**Hand-over after the site visit: hose-fed facade-washing quadcopter**

The customer washes facades and glass roofs for building owners. It runs its own machines and repairs them itself. It wants a remotely piloted quadcopter that sprays the wall while the pump and pilot stay on the ground. We plan 120 a year.

**Water**
- The craft lifts 20 m of filled supply hose, 1.4 kg.
- The pumps give 8 litres a minute at 110 bar at the nozzle. All water parts must be rated for 160 bar.
- The inlet on the washing unit is G1/4. The customer's hoses and nozzles use quarter-inch quick couplings.
- Water must stop if the washing unit loses power.

**Work at the wall**
- The jet must strike square to the wall, and anywhere down to 25 degrees below that, while the craft holds its place against the recoil.
- The nozzle must stay at least 200 mm ahead of the blades at every spray angle.
- The craft must keep its distance where tall buildings spoil satellite reception.

**Flight**
- 0.4 hours between landings.
- The vans carry 52.8 V chargers, which keep up with a 1,000 W hover.
- A battery fault in the air must leave enough power to land.

**Handling**
- Below 9 kg without the supply hose, so that one person can carry it.
- It packs for the van without tools on the airframe. The washing unit may need hand tools.
- Blades, landing gear and spray equipment get damaged most. The crew must be able to change them on site.

**Surroundings**
- Spray, drips and wind-blown dirt all day. The customer asks for IP45.

**Our side**
We are a small drone integrator. At this volume we can pay for moulds only where nothing else does the job, and everything is assembled by hand.

# The design

**What the jet asks of the aircraft**

I start with the water. Eight litres a minute at 110 bar needs a jet about 1.1 mm across, so the recoil is 2 × 11 N/mm² × 0.95 mm² = 21 N. I design the structure for 25 N. The craft weighs about 7.65 kg, and the full hose makes it 9.05 kg, or 89 N. To stand still it leans towards the wall by atan(21/89) = 13 degrees. Near the ground, with hardly any hose lifted, the lean is 16 degrees.

That rules out a fixed lance. Its aim would move with the hose weight, and it could not sweep. I pivot the lance from 26 degrees down to 29 degrees up, relative to the craft. With 16 degrees of lean it still reaches 13 degrees above horizontal.

Hover takes 22 N from each rotor. With 533 mm propellers the ideal power is 22.2^1.5 / √(2 × 1.225 × 0.223) = 141 W each. At an assumed overall efficiency of 0.57, four rotors take about 1,000 W. Leaning into the jet and running the electronics brings that to about 1,060 W. Two 274 Wh packs, used to 80 percent, then last 25 minutes. An 18-inch propeller would need about a sixth more power and give only 21 minutes, so it loses. The larger discs still leave about 44 mm between front and rear.

One large battery would be simpler, but a fault in it ends the flight. I use two 12-cell packs in parallel. Each has its own 60 A fuse and a lead sized for the whole 21 A hover current.

The motors are direct-drive outrunners wound for 120 rpm/V, or 0.08 N m per ampere. The 16 A winding limit therefore gives about 1.27 N m, against an expected peak of 1.2 N m. I expect 41 N from a rotor at full power, 1.8 times the hover load. That has to be measured.

**Arms that fold past each other**

Open, the rotors span almost 1.3 m, so the arms fold. With upright hinge pins the front and rear arms would fold into the same space. I tilt the pins 18 degrees, so the front pods drop about 100 mm and the rear pods rise about 90 mm.

The tilt has a price. On the rear arms, lift tries to fold the hinge with 41 N × 0.298 m × sin 18° = 3.8 N m. Hinge friction is only about 1.35 N m, so the lock is critical to flight. A fluted acetal sleeve screws over a tongue on the fork and a knuckle on the arm, and wedges them together on a 4 degree cone. It needs no tool. An O-ring brakes its last turns. Whether the acetal keeps its grip under load, creep and vibration has to be worked out and tested.

The arm is a 22 × 20 mm carbon tube. Beyond the knuckle's spigot it sees 41 N × 250 mm / 331 mm³ = 31 MPa. The forks are bolted between two 3 mm plates of 7075 aluminium whose middles lie 25 mm apart. The 14.4 N m at the screws becomes about 580 N in each plate, shared by three M3 screws. The plates carry the flight loads, so the hull round them can be a 2.4 mm nylon shell.

Each blade weighs about 30 g with its centre 110 mm from the shaft. At 4,700 rpm it pulls 0.03 × 492² × 0.11 = 800 N. Its pivot is therefore held at both ends, between a hub and a hub plate.

**Water through a moving joint**

A hose looped across the lance pivot would stiffen under pressure and load the servo differently at every angle. I take the water through the pivot shaft instead. A rotary joint fed from one end would push 16 N/mm² × 78.5 mm² = 1.26 kN along a 10 mm shaft. Mine enters from the side between two equal O-rings, so the thrust cancels.

The jet's line passes 4 mm from the pivot, so 25 N of recoil adds only 0.1 N m. The lance weighs about 0.27 kg with its centre 0.47 m out, or 1.2 N m. An extension spring balances this when the lance is level. At 26 degrees down the spring gives 1.8 N m against 1.1 N m of weight, so the servo holds about 0.7 N m. If the flight board's lower limit failed while the craft leans 16 degrees, the servo would hold almost 0.9 N m. It is rated at 1.7 and stalls at 5. Seal friction comes on top and has to be measured.

The boom is 16 mm carbon tube, with the 6 × 0.8 mm stainless water line clipped beneath it. At 160 bar the line's hoop stress is 16 × 4.4 / 1.6 = 44 MPa. The valve is normally closed, and supply pressure presses it onto its seat.

The hose hangs from the craft's centre, so its weight does not tip the craft in a level hover. A whip hose of about 1 m stays on the module. Its 25 mm bend radius lets it turn within the 48 mm between its ferrule and the ground.

**Making 120 a year**

The shells, covers and leg mounts are sintered in PA12. That needs no mould and lets me build in bosses, ducts and lips, but sockets need 0.3 mm of play for glue. Frame plates, hub plates and the module's side plates are laser-cut, then drilled, reamed or tapped. Forks and motor mounts are milled, and knuckles, shafts and leg sockets are turned. Moulds go to the two hands of blade, in glass-filled nylon, and to the rubber skid pads, neck and port plugs.

Each arm harness runs inside its tube, with coiled slack for the fold. Slit rubber bungs close the fork's bore and the tube's motor end. Stereo cameras and range sensors look out on all six sides to hold distance from the wall. A damped bracket with two blanked camera seats hangs under the nose.

Assembly begins with the lower plate and forks in the hull. Belly, power board, arms, upper plate, deck and cap follow, then legs, propellers and batteries. The washing module is built and pressure-tested on the bench. It hangs on four M4 nuts and has one electrical plug. The lance comes off with one clamp screw and one union nut, each leg with a hand collar, and the blades with their pivot screws, in pairs matched by weight. An arm is a workshop job, because its harness plugs in inside the hull.

**Check against the brief**

- **Hose, 1.4 kg over 20 m:** to be tested; the expected thrust is 1.8 times the hover load.
- **Water, 8 l/min at 110 bar, rated 160 bar:** sized for it, the lowest rating among the bought parts being the valve's 200 bar; flow and pressure to be tested.
- **Couplings:** met, G1/4 at the valve block and quarter-inch quick plugs at hose and nozzle.
- **Water stops without power:** met by the valve type; leakage to be tested.
- **Spray angle:** met, from 13 degrees above to 25 below horizontal while spraying. Holding place against the recoil is to be tested in flight.
- **Nozzle ahead of blades:** not met until the flight board limits the lance; the model has no such limit yet. With the craft leaning 16 degrees it is about 325 mm for a level jet. With the lance right down, 42 degrees below horizontal, only about 115 mm would be left, so the flight board must keep the jet from dipping more than 25 degrees below horizontal. The nozzle is then at least 836 mm × cos 25° = 758 mm ahead of the lance's pivot, and the blades at most 507 mm, which leaves about 250 mm at any lean.
- **Distance keeping:** to be tested. Spray on the front lenses is the main doubt.
- **0.4 hours:** 25 minutes on paper, almost no margin; to be tested.
- **52.8 V and 1,000 W:** voltage met. Power is about right in a still hover but 6 percent over while spraying, so missed there. Charging then takes about 26 minutes for 25 in the air; can the crews accept that?
- **Battery fault:** met if a pack drops out, as the other still holds 55 Wh at the end of a flight, about 3 minutes of hover. Not shown if a pack shorts: the good pack's fuse then carries the fault current plus the hover current, and may blow first. The protection boards must cut off the shorted pack before that. A lost rotor still brings the craft down. The ground below must be fenced off, with pilot and pump outside; how wide has to be worked out from height and wind. Under a glass roof, the rooms must be empty too.
- **Below 9 kg:** met, about 7.65 kg.
- **Packing and site repairs:** met; the arms fold without tools, and legs, blades and spray equipment can be changed on site.
- **IP45:** the first digit is missed. The drains in hull and cap, 2 to 5 mm wide, would admit a 1 mm wire, so a disc of gauze with 0.8 mm openings is glued over each; whether it still drains has to be tested. The rubber bush round each motor's phase leads leaves gaps over 1 mm wide and must be sealed. The washing module stays open, because the lance needs a 24 mm wide slot in its housing. The circuit board in there relies on varnish. It needs a gasketed box, which the model doesn't have: its room inside the neck, and the way its four leads pass the wall, have to be worked out. The second digit is to be tested.

Two more weak spots remain. On the ground the nozzle touches if the lance points more than about 7 degrees down, so it must be level before landing. The flight board must therefore shut the valve and then level the lance by itself on every landing, from a height to be tested; this has yet to be programmed. I size the legs for 3 g, with the full hose's weight included, spread evenly along one skid: 3 × 89 N, about 270 N. The nylon leg mounts still have to be calculated for that. A landing on one corner is harsher and needs drop tests.

Please don't release the craft before the arm locks and the battery cut-off have passed their tests, the lance's lower limit and its levelling have been proved in flight and the area to be cleared is settled. Until the box is in and both digits have passed their tests, don't sell it as IP45.

design.py (build123d, millimetres) builds the pieces and their assembly, and ends with product, the parts list, where each made piece names the folder of its shop programs. Its other words: bodies: what moves as one, the first standing still; joins: how the copies of a body hold; joints: a tree, each at 0 in the pose drawn; stops: copies that meet at the end of a range; springs: their two ends; order: each copy with the way it comes from, and how far; show: about six seconds of the product at work; limbs: a latch, tab or flap that bends as part of its piece; yearly: how many are made in a year; spec: the ratings, loads, sizes and flows of such a product; drives: what moves each axis; tools: tool points with their payload; balances: it walks, flies, swims or balances; harnesses: wires and cables with their ends, holds and runs, cut to length. Part 1 of 4:

FILE: design.py
"""Hose-fed facade-washing quadcopter, hovering. x is starboard, y forward, z up."""
import functools
import math

from build123d import *


CUT = Mode.SUBTRACT
X, Y, UP, DOWN, AFT, PORT = (1, 0, 0), (0, 1, 0), (0, 0, 1), (0, 0, -1), (0, -1, 0), (-1, 0, 0)
SIDES = (1, -1)


def both(*spots):
    """Each spot on the starboard side and its twin on the port side."""
    return [(side * s[0], *s[1:]) for s in spots for side in SIDES]


def whole(half):
    """A closed outline from its starboard half."""
    return [*half, *[(-p[0], *p[1:]) for p in reversed(half)]]


def polar(radius, angle, about=(0, 0)):
    return about[0] + radius * math.cos(math.radians(angle)), about[1] + radius * math.sin(math.radians(angle))


# ---- General. Heights count from the plane of the arms.
HOVER = 1020  # skids above the ground
ARM_HEIGHT = 264  # plane of the arms above the skids' underside
WALL, PCB, GLUE, TIGHT = 2, 1.6, 0.2, 0.01
PRINT_FIT, RUBBER_GRIP, MESH_T = 0.3, 0.8, 0.3  # play of a glued socket in sintered nylon, oversize of pushed-in rubber, vent mesh
M2_FREE, M25_FREE, M3_FREE, M4_FREE = 2.4, 2.9, 3.4, 4.5
HEAD_ROOM, SUNK = 6.4, 0.6  # counterbore for an M3 head; countersunk heads under the batteries
PILOT_22, PILOT_29 = 1.7, 2.3  # for thread-forming screws
INSERT_D, INSERT_L, INSERT_BOSS = 3, 3, 6  # heat-set M2 inserts
RELIEF_W, RELIEF_DEEP = 1, 0.2  # run-out for the grinding wheel
DOWEL_D, DOWEL_GRIP = 3, 0.03  # a pressed pin's hole is reamed so much under size
FOAM_T, FOAM_GAP, THIN = 1, 0.7, 1.2  # foam gaskets, free and squeezed; kerbs, lips and duct walls

# ---- Arms: front right, front left, rear left, rear right
FRONT_HINGE, FRONT_HEADING, FRONT_REACH = (84, 120), 30, 328
REAR_HINGE, REAR_HEADING, REAR_REACH = (74, -120), -35, 298
HINGE_ROLL = 18  # the front arms fold down and the rear arms up, so that they cross
FOLD = 112
TUBE_D, TUBE_BORE = 22, 20
PIN_D, PIN_OFF, LUG_R, LUG_W, SHIM_T = 5, 12, 5, 12, 0.5
PIN_HEAD, PIN_PROUD, HINGE_STACK = 7, 2, 2.15  # disc springs draw the pin's head against the lug, and the lug against its friction shim
FORK_BACK, FORK_FACE, FORK_H, FORK_SLOT = -12, 5.5, 24, LUG_W + 2 * SHIM_T
FORK_RECESS, RECESS_DEEP = (-0.5, 2), 0.8
SHANK_END, SHANK_W, SHANK_H, WIRE_BORE = -30, 24, 22, 12
FORK_SCREWS = [(-24, 8.5), (-24, -8.5), (-18, 0)]
SLOT_FLOOR = -LUG_R * math.tan(math.radians(FOLD / 2))  # the folded arm's lug stops on its edge
BARREL_D, KNUCKLE_FACE, TONGUE_FLAT, TONGUE_END = 26, 6, -7.5, 20
SLEEVE_D, SLEEVE_FROM, SLEEVE_TO, SLEEVE_FLUTES, FLUTE_FROM = 33, 8, 43, 24, 11
CONE_FROM, CONE_TO = 10, 23  # a cone of 4 degrees in the sleeve wedges tongue and knuckle together
LOCK_M, LOCK_PITCH, LOCK_TURNS = 24, 1.5, 9  # the screw sleeve's thread, whose crests clear the tube
LOCK_FROM, LOCK_RELIEF, LOCK_CORD, LOCK_GLAND = CONE_TO + 4, 21, 2, 24.2  # an O-ring brakes the sleeve's last turns
FLUTE_D, FLUTE_DEEP = 8.4, 0.5
SPIGOT_END, SPIGOT_BORE = 78, 17
BUNG_T, BUNG_HOLE, BUNG_SLIT = 5, 5.2, 0.3  # slit, to go round the harness once it is pulled in
KNUCKLE_PIN, MOUNT_PIN, TUBE_PIN_L = 50, -31, 4  # flush pins through the tube set the rotor's axis upright and keep it so

# ---- Pods, from the motor's axis
MOUNT_UNDER, MOUNT_TOP, MOUNT_W, MOUNT_NOSE = -26, -22, 36, 28
CLAMP_FROM, WEB_FROM, TUBE_END, CLAMP_D, KEEL_W, WEB_TOP = -38, -23, -17, 27, 12, -13
CLAMP_SCREW, COVER_SCREW = (-29, -18), (-20, -19)
SAW_AT, SAW_D, SAW_W = (-27, -33), 50, 1.2  # the clamp's slit
ESC_Z, ESC_HOLES, PHASE_R, PHASE_PITCH = -19, [(-2, 14.5), (-2, -14.5)], 21.5, 4.6
PHASE_W, PHASE_L = 6, 14  # slot for the phase leads
POD_FROM, POD_TO, POD_W, POD_TOP, POD_WALL = -25, 30, 40, 16, 1.8
WHIP_AT, WHIP_FOOT, WHIP_H, WHIP_D = 19, 26, 61, 20
DOME_AT, DOME_FOOT, DOME_H, DOME_D, DOME_NECK = 12, 34, 36, 46, 28
POD_LENS_W, POD_LENS_H, POD_SEAL_W, POD_SEAL_END = 8, 16, 4, -9
JACK_Z, DOME_JACK = 11, 3.5  # U.FL jacks under the antennas

# ---- Motors, from the mounting face downward
MOTOR_D, STATOR_D, STATOR_TOP, STACK, SLOTS, POLES = 64, 57, -6.5, 9, 24, 28
RING_BORE, RING_TOP, RING_END, BELL_END, BELL_WINDOWS = 61.6, -3.5, -19.5, -22, 6
WINDOW_D, DOG_H = 14, 3  # two dogs on the hub stand in the bell's windows
BASE_D, BASE_T, STEM_D, STEM_END = 60, 2.5, 20, -16
SHAFT_D, MOTOR_BEARING_D, BEARING_W, BALL_D, MOTOR_BEARINGS = 6, 15, 5, 2.4, (-5, -16)  # 696 bearings
WAVE_H, SHAFT_WASHER, SHAFT_ROOM = 0.6, (9, 3.2, 0.8), 13  # a wave washer preloads the bearings through the upper inner ring
MOTOR_SCREWS = [polar(12.5, 45 + 90 * k) for k in range(4)]  # four M3 on a 25 circle
HUB_SCREWS, PILOT_D, PILOT_H = [(0, 7.5), (0, -7.5)], 10, 3

# ---- Propellers, 21 x 10 inch
PIVOT_R, HUB_T, HUB_BOSS_R, HUB_GAP, HUB_PLATE_T = 20, 5, 10.5, 7.85, 2
ROOT_R, ROOT_T, BLADE_PIN, BLADE_PIN_SEAT, BLADE_SHOULDER = 9, 6, 5, 5.05, 10
BLADE_WASHER, BLADE_SHIM, BLADE_DISCS = 0.5, 0.2, 3  # disc springs take up the rest of the hub's gap, and 0.4 more or less
BLADE_SWING = 180 - math.degrees(math.asin((HUB_BOSS_R + ROOT_R) / PIVOT_R))
# from the pivot: station, chord ahead, chord behind, pitch angle, thickness, edge land, rise
BLADE_ROWS = [(16, 8.8, 8.8, 0, 5.4, 4.8, 0), (24, 12, 15, 11, 5.2, 2.4, 0), (34, 16, 26, 18, 4.8, 1.2, -0.5), (48, 18, 32, 20, 4.4, 0.9, -0.5), (66, 18, 31, 19, 4.2, 0.9, 0),
              (90, 17, 28, 17, 3.8, 0.9, 1), (120, 15, 25, 15, 3.4, 0.9, 2.5), (150, 13, 22, 13, 3, 0.9, 4), (180, 11, 19, 11.5, 2.6, 0.9, 6), (208, 8, 16, 10, 2.2, 0.9, 8),
              (230, 4, 14, 9, 1.8, 0.9, 9.5), (246, -4, 13, 8.5, 1.3, 0.9, 11)]
ROTOR_ANGLES, SPINS = (104, 50, 50, 89), (1, -1, 1, -1)

# ---- Hull
BELLY, HULL_UNDER, DECK_UNDER, DECK_TOP, FRAME_T = -23, -17, 14, 17, 3
HULL_X, HULL_AFT, HULL_NOSE, HULL_WALL, ROOT_HALF = 58, -108, 117, 2.4, 15
RAIL_X = 47.5
SKIN_SCREWS = both((RAIL_X, 49), (RAIL_X, -86), (45, 89), (28, -101))
PILLARS, PILLAR_W, PILLAR_L = both((RAIL_X, 21), (RAIL_X, -21)), 8, 12
POSTS, POST_D = both((RAIL_X, 39), (RAIL_X, -39)), 8
TRUSS_SCREWS = both((23, 104))
POWER_Z, POWER_X, POWER_AFT, POWER_FRONT, POWER_HOLES = -7, 42.5, -55, 50, both((37, 22), (37, -30))
MODULE_Z, RADIO_Y, RECEIVER_Y, RADIO_FEET, RECEIVER_FEET = 4, -6, -38, both((25, 0)), both((13, 0))
RADIO_JACKS, RECEIVER_JACKS = [(24, 11), (-24, 11), (-24, -11), (24, -11)], [(-8, -9), (8, -9)]
RADIO_SOCKETS, RECEIVER_SOCKETS, JACK_H = [(-29, 0, 3.9), (29, 0, 3.9)], [(17, 0, 3.9)], 1.2
LAMP_Y, LAMP_X, LAMP_HOLE, LAMP_Z, LAMP_HOLES = -70, 22.5, 13.2, -18.5, both((33, 0))
EYE_X, EYE_D, IR_X, IR_D, SENSOR_SCREW_X, DECK_SENSOR_Y, DECK_IR_Y = 36, 9, 5.5, 9, 22, -83, -9
SENSOR_SCREWS = both((SENSOR_SCREW_X, 0))
FAN_S, FAN_T, FAN_HOLES, BELLY_FAN, TOP_FAN = 30, 7, [(12, 12), (-12, -12)], (-4, 65, -16.5), (0, 78, 124)
HATCH_Y, HATCH_SCREWS, BELLY_PORTS, GROMMET_HOLE = -41, [(0, 8), (0, -8)], both((37, 77)), 8
LOUVRES, BELLY_VENT, BELLY_EARS = both((24.5, HATCH_Y)), (0, 63), both((12.5, 28), (12.5, -13), (12.5, -56))
BELLY_DRAINS = [*both((RAIL_X, -47.5), (RAIL_X, -55), (RAIL_X, -67), (RAIL_X, 28), (RAIL_X, -25), (13, -101.5)), (0, -101.5)]
PORT_THREAD, PORT_TAIL, PLUG_DROP, PLUG_REACH, PLUG_HEADING = 10, 8, 13, 18, -115  # the payload's M8 socket and its angled plug

# ---- Battery bay, nose and cap
BULKHEAD_Y, BULKHEAD_T, NOSE_X, SPINE_HALF, CAP_UNDER = 60, 2.5, 56, 5.5, 107
BATTERY_X, BATTERY_W, BATTERY_L, BATTERY_H, BATTERY_AFT = 34, 56, 170, 87, -110
SOCKET_Z, SOCKET_HOLES, BOSS_Y, HEAD_SEAT = 38, both((14, 0)), 66, 62.8
FLIGHT_Z, FLIGHT_HOLES, DAMPER_H = 77, both((31, 18), (31, -18)), 12
NOSE_SCREWS, CAMERA_AT, CAMERA_HOLES = both((50.5, 24), (50.5, 98)), (0, 106, 26), both((12, 0))
LATCH_Z, LATCH_T, LATCH_SHIM, LATCH_SHOULDER, LATCH_DISCS = 62, 6.5, 0.5, 10, 6
LATCH_L, LATCH_STOP, CATCH_ROOT, CATCH_T, CATCH_OUT, CATCH_BEND = 40, (1.5, 9, 2), 100, 2.5, 2.5, 6  # the stop's near side, reach and height; the safety catch
NOSE_FRONT, CAP_VENTS, CABLE_WAYS = 116, both((20, -34)), both((27, 88))
DUCT_FLOOR, DUCT_SCREWS, SPOUTS, SPOUT_D, SPOUT_BORE, SUMP_L, WEIR_H = 118, both((20, 106)), both((12, 116)), 6, 3.6, 12, 2.5
CAP_DRAINS, SUMP_DRAINS, SUMP_DEEP, GAUZE_D = both((43, -100), (40, 122)), [(x, y + SUMP_L - SPOUT_D) for x, y in SPOUTS], 0.8, 6.6
PORT_W, PORT_L, TETHER_L, TETHER_HOLE = 14, 8, 14, 3
TRAY_SCREWS = [(0, -92), (0, -40), *both((41, 65))]
CAP_SEAM, CAP_TOP = 129, 135
# height, half width, aft end, front end, corner radius
CAP_ROWS = [(CAP_UNDER, 51, -109, 130, 10), (111, 55, -114, 138, 12), (122, 55, -114, 138, 12), (CAP_SEAM, 55, -114, 124, 12), (133, 53, -112, 112, 13), (CAP_TOP, 48, -107, 100, 12)]
CAP_MOUTH, LID_SCREWS = (CAP_SEAM, 55, -114, 122, 12), both((42, -56), (42, 82))
VISION_Y, VISION_W, VISION_L, FIN_H, VISION_HOLES, PORTS = 14, 44, 68, 6, both((26, -28)), both((10, 40))
VISION_SOCKETS, VISION_FEED, VISION_SOCKET_Z = [(-17.5, 1), (2, 1), (9.5, 1), (17, 1), (-17, -1), (-6, -1), (6, -1), (17, -1)], -7.5, 4.5
TOP_BOARD_Z, TOP_HOLES, BUTTON_Y, BEACON_Y = 126, [*both((27, -52)), *both((27, -4))], -10, 14

# ---- Legs, along the strut from the skid
SKID_X, SKID_D, SKID_L, PAD_D, PAD_L, PAD_END, LEG_LEAN = 185, 20, 310, 26, 24, 4, 28
STRUT_FROM, STRUT_TO, LEG_SEAT, BOSS_FROM, LEG_PIN, SOCKET_TO = 13, 223, 226, 238, 250, 262
COLLAR_M, COLLAR_PITCH, COLLAR_D, COLLAR_FROM, COLLAR_TO, WING_R = 28, 1.5, 34, 220, 236, 23
SOCKET_D, LEG_PILOT, LEG_SLEEVE = 24, 18, (7, 4.3, 10)  # the leg screws bear on sleeves, once the nylon is drawn up
LEG_BOSS_D, LEG_FLANGE, LEG_WASHER = 33, HULL_X + 7.6, 1

# ---- Damped camera bracket
TRUSS_Z, TRUSS_T = -50, 4
BEAM, BRACE = (7, 12), (5, 7)  # width and depth of the struts
DAMPERS, SPIDER_AT = [(72, 171), (134, 83), (72, 42), (10, 83)], (72, 110)
FOOT_CUP, FOOT_CUP_H, FOOT_CAP_T = 13, 3.5, 1.5

# ---- Washing module
PLATE_TOP, PLATE_T, NECK_TOP, NECK_END, NECK_R, RIB_R, RIBS, CUFF = -62, 2.5, -66, -129, 50, 56, 6, 7.5
LID_SEAM, TUB_UNDER = -139, -235
MODULE_LID_ROWS = [(LID_SEAM, 68, -83, 83, 20), (-133, 67, -79, 82, 20), (NECK_END, 62, -66, 78, 18)]
TUB_ROWS = [(TUB_UNDER, 57, -60, 73, 16), (-230, 62, -70, 77, 19), (-219, 64, -77, 78, 20), (LID_SEAM, 68, -83, 83, 20)]
STATUS_LAMP = (-18, -76.5, -191)
CHEEK_X, CHEEK_T, CHEEK_TOP_SCREWS, CHEEK_LID_SCREWS = 14, 6, (-12, 22), (-29, 39)
CHEEK_UNDER, CHEEK_TUB_SCREWS, WELL_FLOOR = -190, (-13, 57), 2.5
PIVOT_Y, PIVOT_Z, LANCE_PITCH, LANCE_RANGE = 54, -161, 4, (-30, 25)
TRUNNION_D, YOKE_BEARING_D, TRUNNION_HUB, SWIVEL_BORE, SWIVEL_X, SWIVEL_W, SEAL_OFF = 12, 21, 23, 10, 32, 24, 7
SWIVEL_SCREWS, SWIVEL_PORT, GALLERY_D, GALLERY_W = [(-12, 10), (12, -10)], -21, 12, 8
SWIVEL_SHOULDER = 25  # the swivel block floats on the trunnion; two shoulder screws only keep it from turning
SERVO_X, SERVO_GAP, SERVO_HOLES = -34.5, 12, [(y, z) for y in (14.65, -34.85) for z in (5, -5)]  # standard servo, 49.5 x 10
SPLINE_D, SPLINE_TEETH, TRUNNION_FROM = 5.9, 25, -22.2  # 25-tooth servo spline
ROCKER_W, ROCKER_R, HUB_FLAT, KEY_X, KEY_L = 22, 16, 9, -7.5, 30  # a cross pin keys the rocker to the trunnion
TAIL_ANGLE, TAIL_R, TAIL_W, TAIL_SLOT, HORN, STOP_AT, STOP_D = 195, 24, 10, 14, (-3, 23), polar(22, 141), 10  # tail and horn meet one stop a degree past each end of the range
STOP_PIN, STOP_PIN_L, STOP_HOLE, STOP_DEEP, STOP_BORE = 6, 36, 6.1, 4.2, 5.5  # the pins lie captive in blind holes
SPRING_WIRE, SPRING_D, SPRING_PIN, ANCHOR_HOLE, SPRING_ANCHOR = 1.6, 12, 4, 4.1, (-14, -66)  # the spring carries the lance's weight, and brings it level without power
SPRING_LOOP, SPRING_CONE = 8.8, 2 * SPRING_WIRE  # two coils at each end narrow to a small loop
TAIL_FLOOR = -13  # the slot's floor clears the spring's coils with the lance right down
TAIL_PIN = polar(TAIL_R, TAIL_ANGLE)
VALVE_UNDER, VALVE_TOP, VALVE_PORT, VALVE_OUT, VALVE_SCREWS = -186, -134, -18, PIVOT_Z, [(-12, -175), (8, -160)]
# The cartridge's cavity: the supply enters at the side, behind the poppet, and presses it onto its seat; the outlet is the sealed nose
CARTRIDGE_Y, CARTRIDGE_M, CARTRIDGE_STEM, CARTRIDGE_NOSE, CAVITY_FLOOR = -4, 12, 8.5, 8, -155
SUPPLY_Y, SUPPLY_D, CHAMBER_D, CHAMBER_FLOOR, CHAMBER_H, WATER_BORE = 3.5, 3, 17, -148, 4, 4
SUPPLY_TO, LEAD_IN_TIP = CHAMBER_FLOOR + 1, CHAMBER_FLOOR - 8
VALVE_SEAT, VALVE_LIFT, NOSE_SEAL = -14.5, 2, -19.5  # from the cartridge's shoulder
INLET_TAP, INLET_FLOOR, INLET_D, STRAINER_H = VALVE_UNDER + 12.5, VALVE_UNDER + 18, 11.8, 5  # ISO 1179 port for a stud of 12
HOSE_SEAL, SOLENOID_SEAL, UNION_SEAL, PLUG_SEAL = (20.57, 13.74, 2.03), (18, 12.7, 1.5), (14, 8.7, 1), (7.5, 5.2, 1)  # G1/4, M12, M8 and M5: outside, bore, thickness
G14_D, G14_PITCH = 13.157, 1.337  # G1/4 hose port
UNION_M, UNION_STEM, UNION_STOP, UNION_NECK = 8, 10, 6, 14  # M8 x 1 compression union; the lance's has a neck that brings its nut outside the housing
PIPE_D, PIPE_WALL, PIPE_BEND, RISER_AFT = 6, 0.8, SWIVEL_X / 2, -60
PAYLOAD_AT, PAYLOAD_HOLES, NECK_GROMMET = (-24, 5, -95), both((20, 0)), (-29, 5)
BOOM_D, BOOM_Z, BOOM_FROM, BOOM_JOINT, BOOM_TO, ROCKER_TO, COUPLER_L = 16, 24, 24, 330, 774, 52, 76
BOOM_SCREW, BOOM_SAW = (45, 36.5), (52, 48)  # the boom is clamped, so that the lance comes off
JOG_FROM, JOG_TO, JOG, PIPE_TO, CLIPS = 425, 450, 4, 740, (233, 463)
HOLDER_FROM, QUICK_FROM, NOZZLE_FROM = 740, 728, 796
HOSE_D, HOSE_BORE, HOSE_STUD, HOSE_STOP, HOSE_FERRULE, HOSE_FOOT = 9.5, 5, 12, -8, -28, 42

# ---- Pins of the plugs, from pin 1
POWER_PINS, PHASE_PINS = ["GND", "VBAT"], ["PHASE_A", "PHASE_B", "PHASE_C"]
ARM_PINS = ["ARMED", "GND", "THROTTLE", "TELEMETRY"]
SUPPLY_PINS = ["+12V", "+12V", "GND", "GND", "GND", "+5V", "+5V_TOP"]
LINK_PINS = ["THROTTLE1", "THROTTLE2", "THROTTLE3", "THROTTLE4", "TELEMETRY", "ARMED", "VSENSE", "GND", "CANH", "CANL", "LAMPS", "BEACON", "WASH_CANH", "WASH_CANL"]
BATTERY_DATA = [[f"CELLS{n}_TX", f"CELLS{n}_RX", "BUTTON"] for n in (1, 2)]
LAMP_PINS, TOP_PINS = ["+5V_BELLY", "GND", "LAMPS", "BEACON"], ["+5V_TOP", "GND", "LAMPS", "BEACON", "BUTTON"]
BELLY_FAN_PINS, TOP_FAN_PINS = LAMP_PINS[:2], TOP_PINS[:2]
RADIO_PINS, RECEIVER_PINS = ([rail, "GND", "CANH", "CANL"] for rail in ("+5V_RADIO", "+5V_GNSS"))
VISION_PINS, PAYLOAD_PINS = ["+12V", "+12V", "GND", "GND", "CANH", "CANL"], ["+24V", "GND", "WASH_CANH", "WASH_CANL"]
SERVO_PINS, VALVE_PINS, STATUS_PINS = ["GND", "+7V4", "SERVO"], ["+24V", "VALVE_LOW"], ["STATUS_A", "GND"]
BRIDGE_X, FEED_X = 15, -8.5  # on the motor board: the transistors, over the thermal pad, and the supply wires


# ---- Features that the pieces share
def outline(corners, r=0):
    """A face through corners (x, y) or (x, y, radius)."""
    arcs = []
    for before, here, after in zip([corners[-1], *corners], corners, [*corners[1:], corners[0]]):
        p, radius = Vector(*here[:2]), here[2] if len(here) > 2 else r
        a, b = (Vector(*before[:2]) - p).normalized(), (Vector(*after[:2]) - p).normalized()
        half = math.radians(a.get_angle(b)) / 2
        arcs.append([p + a * (radius / math.tan(half)), p + (a + b).normalized() * (radius / math.sin(half) - radius), p + b * (radius / math.tan(half))] if radius else [p])
    edges = []
    for arc, following in zip(arcs, [*arcs[1:], arcs[0]]):
        if len(arc) > 1:
            edges.append(Edge.make_three_point_arc(*arc))
        if (following[0] - arc[-1]).length > 1e-6:
            edges.append(Edge.make_line(arc[-1], following[0]))
    return Face(Wire(edges))


def box_corners(x0, x1, y0, y1):
    return [(x0, y0), (x1, y0), (x1, y1), (x0, y1)]


def prism(corners, z0, z1, r=0, mode=Mode.ADD, on=Plane.XY):
    extrude(on.offset(z0) * outline(corners, r), amount=z1 - z0, dir=on.z_dir, mode=mode)


def slab(x0, x1, y0, y1, z0, z1, r=0, mode=Mode.ADD, on=Plane.XY):
    prism(box_corners(x0, x1, y0, y1), z0, z1, r, mode, on)


def pads(spots, w, l, z0, z1, r=0, mode=Mode.ADD, on=Plane.XY):
    """A pattern of rectangular bosses or pockets."""
    extrude([on.offset(z0) * outline(box_corners(x - w / 2, x + w / 2, y - l / 2, y + l / 2), r) for x, y in spots], amount=z1 - z0, dir=on.z_dir, mode=mode)


def bosses(spots, d, z0, z1, mode=Mode.ADD, on=Plane.XY):
    """A pattern of round bosses."""
    extrude([on.offset(z0) * (Pos(x, y) * Face(Wire.make_circle(d / 2))) for x, y in spots], amount=z1 - z0, dir=on.z_dir, mode=mode)


def holes(spots, d, z0, z1, on=Plane.XY):
    bosses(spots, d, z0, z1, CUT, on)


def tapped(spots, d, pitch, mouth, depth, on=Plane.XY):
    """Blind tapped holes from mouth; the tap drill goes three pitches deeper."""
    holes(spots, d, *sorted((mouth, mouth + depth)), on)
    holes(spots, d - pitch, *sorted((mouth, mouth + depth + math.copysign(3 * pitch, depth))), on)


def turned(profile, mode=Mode.ADD, on=Plane.XY):
    """Revolves corners (radius, height) about the normal of the plane."""
    revolve(on * (Plane.XZ * outline(profile)), Axis(on.origin, on.z_dir), mode=mode)


def ring(outer, inner, z0, z1, mode=Mode.ADD, on=Plane.XY):
    turned(box_corners(inner / 2, outer / 2, z0, z1), mode, on)


def skin(rows, inset=0, mode=Mode.ADD):
    """Lofts rounded sections (height, half width, aft end, front end, radius)."""
    loft([Plane.XY.offset(z) * outline(box_corners(inset - x, x - inset, aft + inset, front - inset), r - inset) for z, x, aft, front, r in rows], ruled=True, mode=mode)


def rim(row, outer, inner, z0, z1):
    """A band that follows a rounded section, from outer to inner inside it."""
    _, x, aft, front, r = row
    edge, opening = (outline(box_corners(by - x, x - by, aft + by, front - by), r - by) for by in (outer, inner))
    extrude(Plane.XY.offset(z0) * Face(edge.outer_wire(), [opening.outer_wire()]), amount=z1 - z0, dir=UP)


def at_height(row, z):
    return (z, *row[1:])


def inset(corners, by):
    """An anticlockwise outline moved inward."""
    out = []
    for before, here, after in zip([corners[-1], *corners], corners, [*corners[1:], corners[0]]):
        a, b = ((Vector(*q[:2]) - Vector(*p[:2])).normalized() for p, q in ((before, here), (here, after)))
        move = Vector(-a.Y - b.Y, a.X + b.X) * (by / (1 + a.dot(b)))
        out.append((here[0] + move.X, here[1] + move.Y, *here[2:]))
    return out


def plain_ring(outer, inner, length):
    with BuildPart() as part:
        ring(outer, inner, 0, length)
    return part.part


def bent_pipe(path):
    with BuildPart() as pipe:
        with BuildSketch(Plane(path @ 0, z_dir=path % 0)):
            Circle(PIPE_D / 2)
            Circle(PIPE_D / 2 - PIPE_WALL, mode=Mode.SUBTRACT)
        sweep(path=path)
    return pipe.part


def hexagon(flats):
    return [polar(flats / math.sqrt(3), 60 * k) for k in range(6)]


def spline_teeth(d):
    return [polar(d / 2 - 0.3 * (k % 2), 180 / SPLINE_TEETH * k) for k in range(2 * SPLINE_TEETH)]


CENTRE = [(0, 0)]
ACROSS = Plane.YZ  # sketch in (y, z), depth along x
ALONG = Plane((0, 0, 0), PORT, Y)  # sketch in (-x, z), depth along y
FLANK = Plane.XZ  # sketch in (x, z), depth along -y
FLIP = Rot(180, 0, 0)


def front_root(u, v):
    return polar(v, FRONT_HEADING + 90, polar(u, FRONT_HEADING, FRONT_HINGE))


def rear_root(u, v):
    return polar(v, REAR_HEADING + 90, polar(u, REAR_HEADING, REAR_HINGE))


ROOT_END = FORK_BACK - 0.2
HULL_PLAN = whole([(29, HULL_AFT, 8), rear_root(ROOT_END, -ROOT_HALF), rear_root(ROOT_END, ROOT_HALF), (HULL_X, -87, 8),
                   (HULL_X, 84, 8), front_root(ROOT_END, -ROOT_HALF), front_root(ROOT_END, ROOT_HALF), (46, HULL_NOSE, 8)])
ROOT_SCREWS = both(*[root(*s) for root in (front_root, rear_root) for s in FORK_SCREWS])
ARM_PLANES = [Plane(Pos(side * hinge[0], hinge[1]) * Rot(0, 0, 90 - side * (90 - heading)))
              for side, hinge, heading in ((1, FRONT_HINGE, FRONT_HEADING), (-1, FRONT_HINGE, FRONT_HEADING), (-1, REAR_HINGE, REAR_HEADING), (1, REAR_HINGE, REAR_HEADING))]
NOSE_PLAN = whole([(NOSE_X, BULKHEAD_Y + BULKHEAD_T), (NOSE_X, 100, 12), (42, NOSE_FRONT, 12)])
# seats of the four level-looking sensors: front, rear, right, left
SENSOR_PLANES = [Plane((0, 133, 116), PORT, Y), Plane((0, -109, 120), X, AFT), Plane((50, 12, 120), Y, X), Plane((-50, 12, 120), AFT, PORT)]
LEG_PLANE = Plane(Pos(SKID_X, 0, PAD_D / 2 - ARM_HEIGHT) * Rot(0, -LEG_LEAN, 0))


def shifted(spots, x, y):
    return [(x + a, y + b) for a, b in spots]


def deck_windows(z0, z1):
    """Openings for two lamps, two cameras and the infrared pair."""
    holes(both((LAMP_X, LAMP_Y)), LAMP_HOLE, z0, z1)
    holes(both((EYE_X, DECK_SENSOR_Y)), EYE_D + 0.6, z0, z1)
    holes(both((IR_X, DECK_SENSOR_Y + DECK_IR_Y)), IR_D + 0.6, z0, z1)


# ---- Fuselage
def make_frame_plate():
    half, edge = SHANK_W / 2, HULL_X - HULL_WALL - 0.4
    with BuildPart() as plate:
        prism(whole([(31, -105.2, 3), rear_root(ROOT_END, -half), rear_root(ROOT_END, half), (edge, -92, 3), (edge, 89.6, 3), front_root(ROOT_END, -half), front_root(ROOT_END, half), (42, 110, 3)]), 0, FRAME_T, 1)
        front_rail, rear_rail = POWER_HOLES[0][1], POWER_HOLES[2][1]
        for aft, front in ((-96, rear_rail - 4), (rear_rail + 4, front_rail - 4), (front_rail + 4, 98)):
            slab(-40, 40, aft, front, 0, FRAME_T, 12, CUT)
        holes(ROOT_SCREWS + PILLARS + POSTS, M3_FREE, 0, FRAME_T)
        holes(SKIN_SCREWS + TRUSS_SCREWS + POWER_HOLES, 3, 0, FRAME_T)
    return plate.part


def make_pillar():
    with BuildPart() as pillar:
        slab(-PILLAR_W / 2, PILLAR_L - PILLAR_W / 2, -PILLAR_W / 2, PILLAR_W / 2, -SHANK_H / 2, SHANK_H / 2)
        for end in SIDES:
            tapped(CENTRE, 3, 0.5, end * SHANK_H / 2, -end * 5.8)
        holes(CENTRE, 4, -PILLAR_L, PILLAR_L, ACROSS)
    return pillar.part


def make_hull():  # belly cover, deck and forks are bedded on it in silicone sealant
    with BuildPart() as hull:
        prism(HULL_PLAN, HULL_UNDER, DECK_UNDER)
        prism(inset(HULL_PLAN, HULL_WALL), -DECK_UNDER, DECK_UNDER, mode=CUT)
        for arm in ARM_PLANES:
            slab(SHANK_END, 0, -SHANK_W / 2 - 0.3, SHANK_W / 2 + 0.3, -DECK_UNDER, DECK_UNDER, mode=CUT, on=arm)
            slab(SHANK_END + 0.4, SHANK_END + 1, -24, 24, HULL_UNDER, HULL_UNDER + 0.5, mode=CUT, on=arm)  # seam of the arm's root
        prism(whole([(20, -98), (24, -92), (43, -92), (43, 82), (39, 86), (39, 96)]), HULL_UNDER, 0, 2, CUT)
        holes(ROOT_SCREWS + PILLARS, HEAD_ROOM, HULL_UNDER, -DECK_UNDER)
        holes(POSTS, 6.4, HULL_UNDER, -DECK_UNDER)
        holes(SKIN_SCREWS + TRUSS_SCREWS, M3_FREE, HULL_UNDER, -DECK_UNDER)
        holes([(y, 0) for _, y in PILLARS[::2]], LEG_SLEEVE[0] + PRINT_FIT, -HULL_X, HULL_X, ACROSS)
    return hull.part


def make_belly_cover():
    floor, fan = BELLY + WALL, BELLY_FAN[:2]
    under, brim = whole([(32, -106), (52, -90), (52, 98), (40, 113)]), whole([(34, HULL_AFT), (HULL_X, -91), (HULL_X, 99), (44, HULL_NOSE)])
    fan_holes, lamp_holes, sensor_holes = shifted(FAN_HOLES, *fan), shifted(LAMP_HOLES, 0, LAMP_Y), both((SENSOR_SCREW_X, DECK_SENSOR_Y))
    hatch_holes = shifted(HATCH_SCREWS, 0, HATCH_Y)
    with BuildPart() as cover:
        loft([Plane.XY.offset(BELLY) * outline(under, 5), Plane.XY.offset(HULL_UNDER) * outline(brim, 5)])
        prism(inset(under, 1), floor, HULL_UNDER, 4, CUT)
        bosses(SKIN_SCREWS + TRUSS_SCREWS + POSTS, 9, floor, HULL_UNDER)
        bosses(fan_holes, 5.5, floor, BELLY_FAN[2])
        bosses(lamp_holes, INSERT_BOSS, floor, LAMP_Z)
        bosses(sensor_holes + hatch_holes, INSERT_BOSS, floor, floor + 3.5)
        pads(LOUVRES, 25, 23, BELLY - 1, BELLY, 5)
        pads(LOUVRES, 21, 19, BELLY - 1, BELLY + 0.6, 3.5, CUT)
        pads(LOUVRES, 20, 5, BELLY, floor, 1, CUT)
        pads([(0, DECK_SENSOR_Y + DECK_IR_Y)], 25, 14, BELLY - 0.6, BELLY, 6.9)
        slab(-9, 9, -58, 38, BELLY - 0.6, BELLY, 2)  # centre plate
        pads([(0, y) for _, y in BELLY_EARS[::2]], 30, 6.5, BELLY - 0.6, BELLY, 2.5)
        pads([(0, HATCH_Y)], 15, 23, BELLY - 0.6, BELLY, 3, CUT)
        holes(BELLY_EARS, 1.4, BELLY - 0.6, BELLY + 0.8)
        turned([(8.8, BELLY), (11.5, BELLY), (10, BELLY - 1.8), (8.8, BELLY - 1.8)], on=Plane((0, LAMP_Y, 0)))  # mound round the beacon
        for spots, bore in ((both((LAMP_X, LAMP_Y)), 18.6), (both((EYE_X, DECK_SENSOR_Y)), 11.6)):  # bezels
            bosses(spots, bore + 2, BELLY - 0.6, BELLY)
            holes(spots, bore, BELLY - 0.6, BELLY)
        pads(BELLY_PORTS, 16, 20, BELLY - 0.8, BELLY, 6)
        pads(BELLY_PORTS, 14, 18, BELLY - 0.8, BELLY, 5, CUT)
        pads(both((39, 59)), 2.4, 10, BELLY, BELLY + 0.8, 1, CUT)
        pads(shifted([(4.4 * k, 11 * end) for k in range(-2, 3) for end in SIDES], *BELLY_VENT), 2, 20, BELLY, floor, 0.9, CUT)
        pads(both((13.5, 58)), 2, 46, BELLY, BELLY + 0.8, 0.9, CUT)
        pads(both((13.5, 7)), 3, 28, BELLY, BELLY + 0.8, 1.4, CUT)
        pads(both((13.5, -22)), 3, 6, BELLY, BELLY + 0.8, 1.4, CUT)
        pads(both((18.5, 28)), 2.4, 106, BELLY, BELLY + 0.8, 1, CUT)
        pads([(0, HATCH_Y)], 8, 9, BELLY, floor, 1, CUT)
        deck_windows(BELLY - 1, floor)
        holes([(0, LAMP_Y)], LAMP_HOLE, BELLY, floor)
        holes(BELLY_PORTS[:1], GROMMET_HOLE, BELLY, floor)
        holes(BELLY_PORTS[1:], PORT_THREAD + PRINT_FIT, BELLY, floor)
        holes(BELLY_DRAINS, 2, BELLY, floor)
        holes(SKIN_SCREWS + TRUSS_SCREWS, M3_FREE, BELLY, HULL_UNDER)
        holes(SKIN_SCREWS, HEAD_ROOM, BELLY, floor)
        holes(POSTS, 6.4, BELLY, HULL_UNDER)
        holes(fan_holes, PILOT_22, BELLY + 0.8, 0)
        holes(lamp_holes + sensor_holes, INSERT_D, BELLY + 0.8, 0)
        holes(hatch_holes, PILOT_22, BELLY, 0)
    return cover.part


def make_vent_mesh():  # water-repellent mesh behind each vent keeps the spray out
    with BuildPart() as mesh:
        pads(CENTRE, FAN_S, FAN_S, 0, MESH_T, 1)
    return mesh.part


def make_belly_mesh():
    with BuildPart() as mesh:
        pads([BELLY_VENT], 25, 46, 0, MESH_T, 1)
        holes(shifted(FAN_HOLES[:1], *BELLY_FAN[:2]), 5.8, 0, MESH_T)
    return mesh.part


def make_drain_gauze():  # over each drain of hull and cap, against a 1 mm wire
    with BuildPart() as gauze:
        bosses(CENTRE, GAUZE_D, 0, MESH_T)
    return gauze.part


def make_hatch():
    with BuildPart() as hatch:
        pads(CENTRE, 11, 22, 0, 1.5, 3)
        pads(CENTRE, 14, 9, 0, 1.5, 1.2)
        holes(HATCH_SCREWS, M2_FREE, 0, 1.5)
    return hatch.part


def battery_rails(aft, front, z0, z1):  # pointed, so that a pack finds them
    for side in SIDES:
        prism(shifted(whole([(0.6, aft), (2.5, aft + 12), (2.5, front)]), side * BATTERY_X, 0), z0, z1)


def make_deck():
    face, dampers = BULKHEAD_Y + BULKHEAD_T, shifted(FLIGHT_HOLES, 0, FLIGHT_Z)
    sockets, camera = both(*shifted(SOCKET_HOLES, BATTERY_X, SOCKET_Z)), shifted(CAMERA_HOLES, *CAMERA_AT[:2])
    seat, catch_tip, (near, reach, high) = BATTERY_AFT - 0.2, LATCH_Z + SPINE_HALF + PRINT_FIT, LATCH_STOP
    with BuildPart() as deck:
        prism(HULL_PLAN, DECK_UNDER, DECK_TOP)
        slab(-NOSE_X, NOSE_X, BULKHEAD_Y, face, DECK_TOP, CAP_UNDER)
        slab(-SPINE_HALF, SPINE_HALF, HULL_AFT, BULKHEAD_Y, DECK_TOP, CAP_UNDER)
        for aft, front in ((-87, -45), (-35, 8), (14, 56)):
            slab(aft, front, DECK_TOP + 3, CAP_UNDER - 4, -SPINE_HALF, SPINE_HALF, 8, CUT, ACROSS)
        slab(-103, -92, DECK_TOP + 3, LATCH_Z - 8, -SPINE_HALF, SPINE_HALF, 4, CUT, ACROSS)
        battery_rails(-104, BULKHEAD_Y, DECK_TOP, DECK_TOP + 2.5)
        slab(-SPINE_HALF, SPINE_HALF, seat + PRINT_FIT, HULL_AFT, LATCH_Z - 12, LATCH_Z + 5.2)
        bosses([(0, LATCH_Z)], 10, seat, HULL_AFT, on=ALONG)
        slab(-SPINE_HALF, -near, seat - high, HULL_AFT, LATCH_Z - reach, LATCH_Z - SPINE_HALF)  # stops the latch, shut and open
        slab(-SPINE_HALF, SPINE_HALF, HULL_AFT + CATCH_T, HULL_AFT + 7, catch_tip - 0.6, CATCH_ROOT, mode=CUT)  # a sprung catch snaps out over the shut latch
        slab(-SPINE_HALF, SPINE_HALF, HULL_AFT, HULL_AFT + CATCH_T, catch_tip - 0.6, catch_tip, mode=CUT)
        prism([(HULL_AFT, catch_tip), (HULL_AFT, catch_tip + 13), (seat - CATCH_OUT, catch_tip + 6), (seat - CATCH_OUT, catch_tip)], -SPINE_HALF, SPINE_HALF, on=ACROSS)
        holes([(0, LATCH_Z)], 4, BATTERY_AFT - 1, BATTERY_AFT + 9, ALONG)
        bosses(dampers, 9, face, BOSS_Y, on=ALONG)
        bosses(NOSE_SCREWS, 6.8, face, HEAD_SEAT + 1.5, on=ALONG)
        bosses(sockets, 5.5, face, BOSS_Y, on=ALONG)
        bosses(TRAY_SCREWS[2:], 7, CAP_UNDER - 10, CAP_UNDER)
        bosses(camera, 6, DECK_TOP, CAMERA_AT[2])
        pads(both((BATTERY_X, SOCKET_Z)), 20.6, 12.6, BULKHEAD_Y, BOSS_Y, 1, CUT, ALONG)
        pads(both((NOSE_X - WALL - PRINT_FIT - THIN / 2, 61)), THIN, 66, face, face + 3, on=ALONG)  # lips inside the nose cover
        slab(-40 - THIN, 40 + THIN, 68 - THIN, 97 + THIN, DECK_TOP, DECK_TOP + 3, 6 + THIN)  # kerb
        slab(-40, 40, 68, 97, DECK_UNDER, DECK_TOP + 3, 6, CUT)  # way for cables and air
        holes(dampers, M3_FREE, BULKHEAD_Y, BOSS_Y, ALONG)
        holes(dampers, HEAD_ROOM, BULKHEAD_Y, HEAD_SEAT, ALONG)
        holes(NOSE_SCREWS, M2_FREE, BULKHEAD_Y, BOSS_Y, ALONG)
        holes(NOSE_SCREWS, 4.6, BULKHEAD_Y, HEAD_SEAT, ALONG)
        holes(sockets, PILOT_22, BULKHEAD_Y, BOSS_Y, ALONG)
        holes(TRAY_SCREWS, PILOT_29, CAP_UNDER - 9, CAP_UNDER)
        holes(camera, PILOT_22, DECK_TOP + 2, CAMERA_AT[2])
        holes(ROOT_SCREWS + PILLARS, HEAD_ROOM, DECK_UNDER, DECK_TOP)
        with Locations(*[(x, y, DECK_TOP) for x, y in SKIN_SCREWS]):
            CounterSinkHole(M3_FREE / 2, 3.36 + SUNK, FRAME_T, 90)
    return deck.part


def nose_wall(z0, z1):
    prism(NOSE_PLAN, z0, z1)
    prism([(p[0], BULKHEAD_Y) if len(p) == 2 else (*p[:2], p[2] - WALL) for p in inset(NOSE_PLAN, WALL)], z0, z1, mode=CUT)


def make_nose_gasket():
    with BuildPart() as gasket:
        nose_wall(0, FOAM_T)
    return gasket.part


def make_nose_cover():
    face = BULKHEAD_Y + BULKHEAD_T
    with BuildPart() as cover:
        nose_wall(DECK_TOP + FOAM_GAP, CAP_UNDER - FOAM_GAP)
        pads(NOSE_SCREWS, 8, 6, HEAD_SEAT + 1.5, face + 10, 1, on=ALONG)
        holes(NOSE_SCREWS, PILOT_22, face, face + 8, ALONG)
        bosses([(0, CAMERA_AT[2] + 9)], 19, 115, 118, on=ALONG)
        holes([(0, CAMERA_AT[2] + 9)], 12.6, 110, 118, ALONG)
    return cover.part


def make_cap_tray():
    floor, sensor_holes, sensor_seat = CAP_UNDER + WALL, both((SENSOR_SCREW_X, DECK_SENSOR_Y)), 126.5
    sumps = shifted(SPOUTS, 0, (SUMP_L - SPOUT_D) / 2)
    with BuildPart() as tray:
        skin(CAP_ROWS[:4])
        prism(NOSE_PLAN, CAP_UNDER, CAP_ROWS[1][0])  # brow over the nose cover
        pads(CENTRE, 120, 300, CAP_SEAM - FOAM_GAP, CAP_SEAM, mode=CUT)
        skin([at_height(CAP_ROWS[0], floor), at_height(CAP_ROWS[1], 112), at_height(CAP_ROWS[2], 121), CAP_MOUTH], WALL, CUT)
        for seat in SENSOR_PLANES:
            pads(CENTRE, 85, 11, 0, 3.6, 2, on=seat)
            pads(CENTRE, 85, 11, -8, 0, mode=CUT, on=seat)
            pads(CENTRE, 24, 10.4, 4.2, 6, 5, CUT, seat)
            holes(both((EYE_X, 0)), EYE_D + 0.4, 0, 6, seat)
            holes(both((IR_X, 0)), IR_D - 0.6, 0, 6, seat)
            holes(SENSOR_SCREWS, M2_FREE, 0, 6, seat)
            holes(SENSOR_SCREWS, 4.4, 2.5, 6, seat)
        for spots, top in ((LID_SCREWS, CAP_SEAM), (TOP_HOLES, TOP_BOARD_Z), (DUCT_SCREWS, DUCT_FLOOR - THIN), (shifted(VISION_HOLES, 0, VISION_Y), floor + 5)):
            bosses(spots, 5.5, floor, top)
            holes(spots, PILOT_22, top - 6, top)
        bosses(sensor_holes, INSERT_BOSS, floor, sensor_seat)
        holes(sensor_holes, INSERT_D, sensor_seat - INSERT_L - 1.5, sensor_seat)
        pads(CABLE_WAYS, 18 + 2 * THIN, 22 + 2 * THIN, floor, floor + 4, 4 + THIN)  # collars keep water off the flight board below
        holes(CAP_DRAINS, 3, CAP_UNDER, floor)
        pads(sumps, SPOUT_D + 1 + 2 * THIN, SUMP_L + 1 + 2 * THIN, floor, floor + 1.7, 3 + THIN)  # the duct's spouts stand in sumps that drain ahead of the nose
        pads(sumps, SPOUT_D + 1, SUMP_L + 1, floor - SUMP_DEEP, floor + 1.7, 3, CUT)
        holes(SUMP_DRAINS, SPOUT_D - 1, CAP_UNDER, floor)
        pads(CABLE_WAYS, 18, 22, CAP_UNDER, floor + 4, 4, CUT)
        pads([(x, y + 4.5 * k) for x, y in CAP_VENTS for k in range(-2, 3)], 20, 2, CAP_UNDER, floor, 0.9, CUT)  # air enters from below, out of the spray
        battery_rails(-106, BULKHEAD_Y - 4, CAP_UNDER - 5, CAP_UNDER)
        holes(TRAY_SCREWS, 3.2, CAP_UNDER, floor)
    return tray.part


def make_air_duct():
    """A hood leads the fan's air through the computer's fins. Under the fan it is a pan, whose spouts put water that passes the roof's mesh outside, ahead of the nose."""
    under, fins, half, well, fan = DUCT_FLOOR - THIN, DUCT_FLOOR + FIN_H + PRINT_FIT, VISION_W / 2 + 0.2, FAN_S + 0.8, TOP_FAN[:2]
    aft, weir, neck, front = VISION_Y - 31, VISION_Y + VISION_L / 2 + PRINT_FIT, fan[1] - well / 2, fan[1] + well / 2
    fan_holes = shifted(FAN_HOLES, *fan)
    with BuildPart() as duct:
        slab(-half, half, aft, weir, DUCT_FLOOR, fins + THIN)
        prism(whole([(half, weir), (well / 2 + THIN, neck)]), under, fins + THIN)
        pads([fan], well + 2 * THIN, well + 2 * THIN, under, CAP_TOP - WALL, 2)
        for (x, y), (ear, _) in zip(SPOUTS, DUCT_SCREWS):
            slab(x - SPOUT_D / 2, x + SPOUT_D / 2, front, y, under, DUCT_FLOOR + 4)
            slab(*sorted((x, ear * 1.2)), front, DUCT_SCREWS[0][1] + 4, under, DUCT_FLOOR, 1)
        bosses(SPOUTS, SPOUT_D, CAP_UNDER + WALL + 1, DUCT_FLOOR + 4)
        prism(whole([(half - THIN, aft), (half - THIN, weir), (well / 2 - 0.2, neck), (well / 2 - 0.2, neck + 2)]), DUCT_FLOOR, fins, mode=CUT)
        pads([fan], well, well, DUCT_FLOOR, CAP_TOP, 0.8, CUT)
        for x, y in SPOUTS:
            slab(x - SPOUT_BORE / 2, x + SPOUT_BORE / 2, front - 1, y, DUCT_FLOOR, DUCT_FLOOR + 1.5, mode=CUT)  # scupper
            slab(x - SPOUT_BORE / 2, x + SPOUT_BORE / 2, front + THIN, y, DUCT_FLOOR, DUCT_FLOOR + 4, mode=CUT)  # gutter
        holes(SPOUTS, SPOUT_BORE, CAP_UNDER + WALL + 1, DUCT_FLOOR + 4)
        slab(0.6 - half, half - 0.6, weir, weir + THIN, DUCT_FLOOR, DUCT_FLOOR + WEIR_H)
        bosses(fan_holes, 4.6, DUCT_FLOOR, TOP_FAN[2])
        holes(fan_holes, PILOT_22, DUCT_FLOOR, TOP_FAN[2])
        holes(DUCT_SCREWS, M2_FREE, under, DUCT_FLOOR)
        pads(PORTS, 11 + 2 * PRINT_FIT, 6 + 2 * PRINT_FIT, fins, fins + THIN, 2, CUT)
        pads([(-well / 2, fan[1] - 8)], 4, 4, fins + THIN, CAP_TOP, mode=CUT)  # for the fan's lead, stopped with sealant
    return duct.part


def make_cap_gasket():
    with BuildPart() as gasket:
        rim(CAP_ROWS[3], 0.2, 0.2 + WALL, 0, FOAM_T)
    return gasket.part


def make_cap_lid():
    under, lip = CAP_TOP - WALL, WALL + PRINT_FIT
    with BuildPart() as lid:
        skin(CAP_ROWS[3:])
        skin([(CAP_SEAM, 55, -114, 119, 12), (under, 51, -110, 104, 13)], WALL, CUT)
        rim(CAP_MOUTH, 1.8, lip + THIN, CAP_SEAM, CAP_SEAM + 1)
        rim(CAP_MOUTH, lip, lip + THIN, CAP_SEAM - 3, CAP_SEAM)  # a lip inside the gasket
        bosses(LID_SCREWS, 7.5, CAP_SEAM, under)
        holes(LID_SCREWS, M2_FREE, CAP_SEAM, CAP_TOP)
        holes(LID_SCREWS, 4.8, CAP_SEAM + 1.5, CAP_TOP)
        deck_windows(under, CAP_TOP)
        holes([(0, BEACON_Y)], LAMP_HOLE, under, CAP_TOP)
        holes([(0, BUTTON_Y)], 12, under, CAP_TOP)
        pads(PORTS, PORT_W, PORT_L, under, CAP_TOP, 3, CUT)
        holes(shifted(PORTS, 0, -TETHER_L), TETHER_HOLE, under, CAP_TOP)
        pads(shifted(PORTS, 0, 13), 12, 10, CAP_TOP - 0.8, CAP_TOP, 3, CUT)  # a finger nail gets under each plug's tab
        pads([(4 * k, TOP_FAN[1]) for k in range(-3, 4)], 2, 26, under, CAP_TOP, 0.9, CUT)
    return lid.part


LAMP_LENS = [(0, -1.5), (6.45, -1.5), (6.45, 0), (9, 0), (9, 1), (7.5, 2), (0, 2)]
BEACON_LENS = [(0, -1.5), (6.45, -1.5), (6.45, 0), (8.5, 0), (8.5, 1.5), (7, 2), (6, 10, 4), (0, 10)]


def make_lamp_lens():
    with BuildPart() as lens:
        turned(LAMP_LENS)
    return lens.part


def make_beacon_lens():
    with BuildPart() as lens:
        turned(BEACON_LENS)
    return lens.part


def make_port_plug():
    with BuildPart() as plug:
        pads(CENTRE, PORT_W + RUBBER_GRIP / 2, PORT_L + RUBBER_GRIP / 2, -WALL, 0, 3.2)
        pads(CENTRE, PORT_W + 4, PORT_L + 4, 0, THIN, 4)  # flange
        slab(-4, 4, 0, 13, 0, THIN, 2)  # pull tab
        slab(-3, 3, 10.5, 12, THIN, THIN + 1, 0.6)
        slab(-1.5, 1.5, -TETHER_L, 0, 0, THIN)  # tether
        turned([(0, THIN), (3, THIN), (3, 0), (TETHER_HOLE / 2, 0), (TETHER_HOLE / 2, -WALL), (2, -WALL), (1, -WALL - 2), (0, -WALL - 2)], on=Plane((0, -TETHER_L, 0)))
    return plug.part


def make_latch():
    near, reach, high = LATCH_STOP
    with BuildPart() as latch:
        pads(CENTRE, LATCH_L, 2 * SPINE_HALF, 0, LATCH_T, 3)
        slab(0, reach + 2.2, -SPINE_HALF, -near, 0, high + 0.4, mode=CUT)  # the deck's stop runs in this pocket for a quarter turn
        bosses(CENTRE, 10.4, 0, LATCH_T)
        pads(both((12.5, 0)), 14, 4, LATCH_T, 13, 1.5)
        holes(CENTRE, 4.3, 0, LATCH_T)
    return latch.part


def circuit_board(corners, spots, d, wires=()):
    with BuildPart() as board:
        prism(corners, 0, PCB, 2)
        holes(spots, d, 0, PCB)
        if wires:
            holes(wires, 1.6, 0, PCB)
    return board.part

def make_power_board():
    return circuit_board(box_corners(-POWER_X, POWER_X, POWER_AFT, POWER_FRONT), POWER_HOLES + shifted(RADIO_FEET, 0, RADIO_Y) + shifted(RECEIVER_FEET, 0, RECEIVER_Y), 3.2)


def make_flight_board():
    return circuit_board(box_corners(-36, 36, -23, 23), FLIGHT_HOLES, 3.2)


def make_lamp_board():
    return circuit_board(box_corners(-37, 37, -5.5, 8.5), LAMP_HOLES, M2_FREE)


def make_top_board():
    return circuit_board(box_corners(-31, 31, LAMP_Y - 5, BEACON_Y + 7), TOP_HOLES, M2_FREE)


def make_motor_board():
    return circuit_board([(-16, -17.5), (27, -17.5, 14), (27, 17.5, 14), (-16, 17.5)], ESC_HOLES, 2.2, [(FEED_X, 2.4), (FEED_X, -2.4)])


def make_payload_board():
    return circuit_board(box_corners(-24, 24, -15, 15), PAYLOAD_HOLES, 3.2)


# ---- Arms. x runs along the arm, the hinge pin stands along z at +y.
LOCK_CONE = [(BARREL_D / 2, CONE_FROM), (LOCK_GLAND / 2, CONE_TO)]


def hinge_fork(hand):
    shank = Plane(Rot(-hand * HINGE_ROLL, 0, 0))
    edge, half = PIN_OFF + LUG_R, FORK_H / 2
    with BuildPart() as fork:
        turned([(0, FORK_FACE), (BARREL_D / 2, FORK_FACE), *LOCK_CONE, (0, CONE_TO)], on=ACROSS)
        holes(CENTRE, BARREL_D, TONGUE_END, CONE_TO, ACROSS)
        slab(0, TONGUE_END, TONGUE_FLAT, edge, -BARREL_D, BARREL_D, mode=CUT)
        prism([(-14, -half, 7), (edge, -half, 1), (edge, half, 1), (-14, half, 7)], FORK_BACK, FORK_FACE, on=ACROSS)
        prism([(0, edge), (FORK_FACE, edge, LUG_R), (FORK_FACE, PIN_OFF), (8, PIN_OFF), (8, edge + 2), (0, edge + 2)], -half, half, mode=CUT)
        prism([(-FORK_SLOT / 2, -FORK_SLOT / 2, 6), (20, -FORK_SLOT / 2), (20, FORK_SLOT / 2), (-FORK_SLOT / 2, FORK_SLOT / 2, 6)], SLOT_FLOOR, FORK_FACE, mode=CUT, on=ACROSS)
        slab(SHANK_END, FORK_BACK, -SHANK_W / 2, SHANK_W / 2, -SHANK_H / 2, SHANK_H / 2, on=shank)
        holes(CENTRE, WIRE_BORE, SHANK_END, 0, ACROSS)
        holes(FORK_SCREWS, 3, -SHANK_H / 2, SHANK_H / 2, shank)
        holes([(0, PIN_OFF)], PIN_D, 0, half)
        holes([(0, PIN_OFF)], PIN_HEAD, -half, 0)
        pads([FORK_RECESS], 8, 8, -half, RECESS_DEEP - half, 2.2, CUT)
    return fork.part


def make_right_fork():
    return hinge_fork(1)


def make_left_fork():
    with BuildPart() as fork:
        mirror(hinge_fork(1), Plane.XY)
    return fork.part


KNUCKLE_TURNED = [(BARREL_D / 2, SLEEVE_FROM - 0.5), *LOCK_CONE, (LOCK_RELIEF / 2, CONE_TO), (LOCK_RELIEF / 2, LOCK_FROM), (LOCK_M / 2, LOCK_FROM), (LOCK_M / 2, SLEEVE_TO - 1),
                  (11, SLEEVE_TO), ((TUBE_BORE - GLUE) / 2, SLEEVE_TO), ((TUBE_BORE - GLUE) / 2, SPIGOT_END - 0.5), (9.4, SPIGOT_END)]
KNUCKLE_CLOCKS = [Plane(Rot(hand * HINGE_ROLL, 0, 0)) for hand in SIDES]  # one cross hole stands upright on a right fork, the other on a left


def make_knuckle():
    edge = PIN_OFF + LUG_R
    with BuildPart() as knuckle:
        with BuildSketch(ACROSS.offset(KNUCKLE_FACE)) as collar:
            Circle(BARREL_D / 2)
            with Locations((PIN_OFF, 0)):
                Rectangle(2 * LUG_R, LUG_W)
            fillet(collar.vertices().filter_by(lambda v: 10 < v.X < edge - 1), 2.2)
        extrude(amount=SLEEVE_FROM - 0.5 - KNUCKLE_FACE)
        turned([(0, SLEEVE_FROM - 0.5), *KNUCKLE_TURNED, (0, SPIGOT_END)], on=ACROSS)
        prism([(-LUG_R, PIN_OFF - LUG_R, LUG_R), (KNUCKLE_FACE, PIN_OFF - LUG_R), (KNUCKLE_FACE, edge), (-LUG_R, edge, LUG_R)], -LUG_W / 2, LUG_W / 2)
        slab(0, TONGUE_END + 0.5, -BARREL_D, TONGUE_FLAT, -BARREL_D, BARREL_D, mode=CUT)
        holes(CENTRE, WIRE_BORE, KNUCKLE_FACE, SPIGOT_END, ACROSS)
        holes(CENTRE, SPIGOT_BORE, CONE_TO + 5, SPIGOT_END, ACROSS)
        holes([(0, PIN_OFF)], PIN_D, -LUG_W, LUG_W)
        for clock in KNUCKLE_CLOCKS:
            holes([(KNUCKLE_PIN, 0)], DOWEL_D - DOWEL_GRIP, -TUBE_D, TUBE_D, clock)
    return knuckle.part


SLEEVE_TURNED = [(15.7, SLEEVE_FROM), (SLEEVE_D / 2, SLEEVE_FROM + 0.8), (SLEEVE_D / 2, SLEEVE_TO - 5), (13.5, SLEEVE_TO)]
SLEEVE_BORE = [(LOCK_GLAND / 2, LOCK_FROM), *LOCK_CONE[::-1], (BARREL_D / 2 + 0.2, SLEEVE_FROM + 0.6), (BARREL_D / 2 + 0.8, SLEEVE_FROM)]
FLUTES = [polar((SLEEVE_D + FLUTE_D) / 2 - FLUTE_DEEP, 360 / SLEEVE_FLUTES * k) for k in range(SLEEVE_FLUTES)]


def make_lock_sleeve():
    with BuildPart() as sleeve:
        turned([*SLEEVE_TURNED, (LOCK_M / 2, SLEEVE_TO), (LOCK_M / 2, LOCK_FROM), *SLEEVE_BORE], on=ACROSS)
        holes(FLUTES, FLUTE_D, FLUTE_FROM, SLEEVE_TO, ACROSS)
    return sleeve.part


PIN_FROM, PIN_TO, PIN_SOCKET, SOCKET_DEEP = (LUG_W - FORK_H) / 2 - PIN_PROUD, (LUG_W + FORK_H) / 2 + HINGE_STACK, 3, 2.5  # from the shoulder
HINGE_PIN = [(PIN_HEAD / 2 - 0.01, PIN_FROM), (PIN_HEAD / 2 - 0.01, 0), (PIN_D / 2 - 0.01, 0), (PIN_D / 2 - 0.01, PIN_TO - 0.2), (2.3, PIN_TO)]


def make_hinge_pin():
    with BuildPart() as pin:
        turned([(0, PIN_FROM), *HINGE_PIN, (0, PIN_TO)])
        ring(PIN_D + 1, PIN_D - 2 * RELIEF_DEEP, 0, RELIEF_W, CUT)
        tapped(CENTRE, 3, 0.5, PIN_TO, -6.5)
        holes(CENTRE, PIN_SOCKET - 0.1, PIN_FROM, PIN_FROM + SOCKET_DEEP + 1.5)
        prism(hexagon(PIN_SOCKET), PIN_FROM, PIN_FROM + SOCKET_DEEP, mode=CUT)
    return pin.part


def make_hinge_shim():
    return plain_ring(2 * LUG_R - 0.4, PIN_D + 0.3, SHIM_T)


def arm_tube(reach):
    with BuildPart() as tube:
        ring(TUBE_D, TUBE_BORE, SLEEVE_TO, reach + TUBE_END, on=ACROSS)
        holes([(KNUCKLE_PIN, 0), (reach + MOUNT_PIN, 0)], DOWEL_D, 0, TUBE_D)
    return tube.part


def slit_bung(bore):
    with BuildPart() as bung:
        ring(bore + RUBBER_GRIP, BUNG_HOLE, 0, BUNG_T)
        slab(-BUNG_SLIT / 2, BUNG_SLIT / 2, -bore, 0, 0, BUNG_T, mode=CUT)
    return bung.part


def make_fork_bung():
    return slit_bung(WIRE_BORE)


def make_tube_bung():
    return slit_bung(TUBE_BORE)
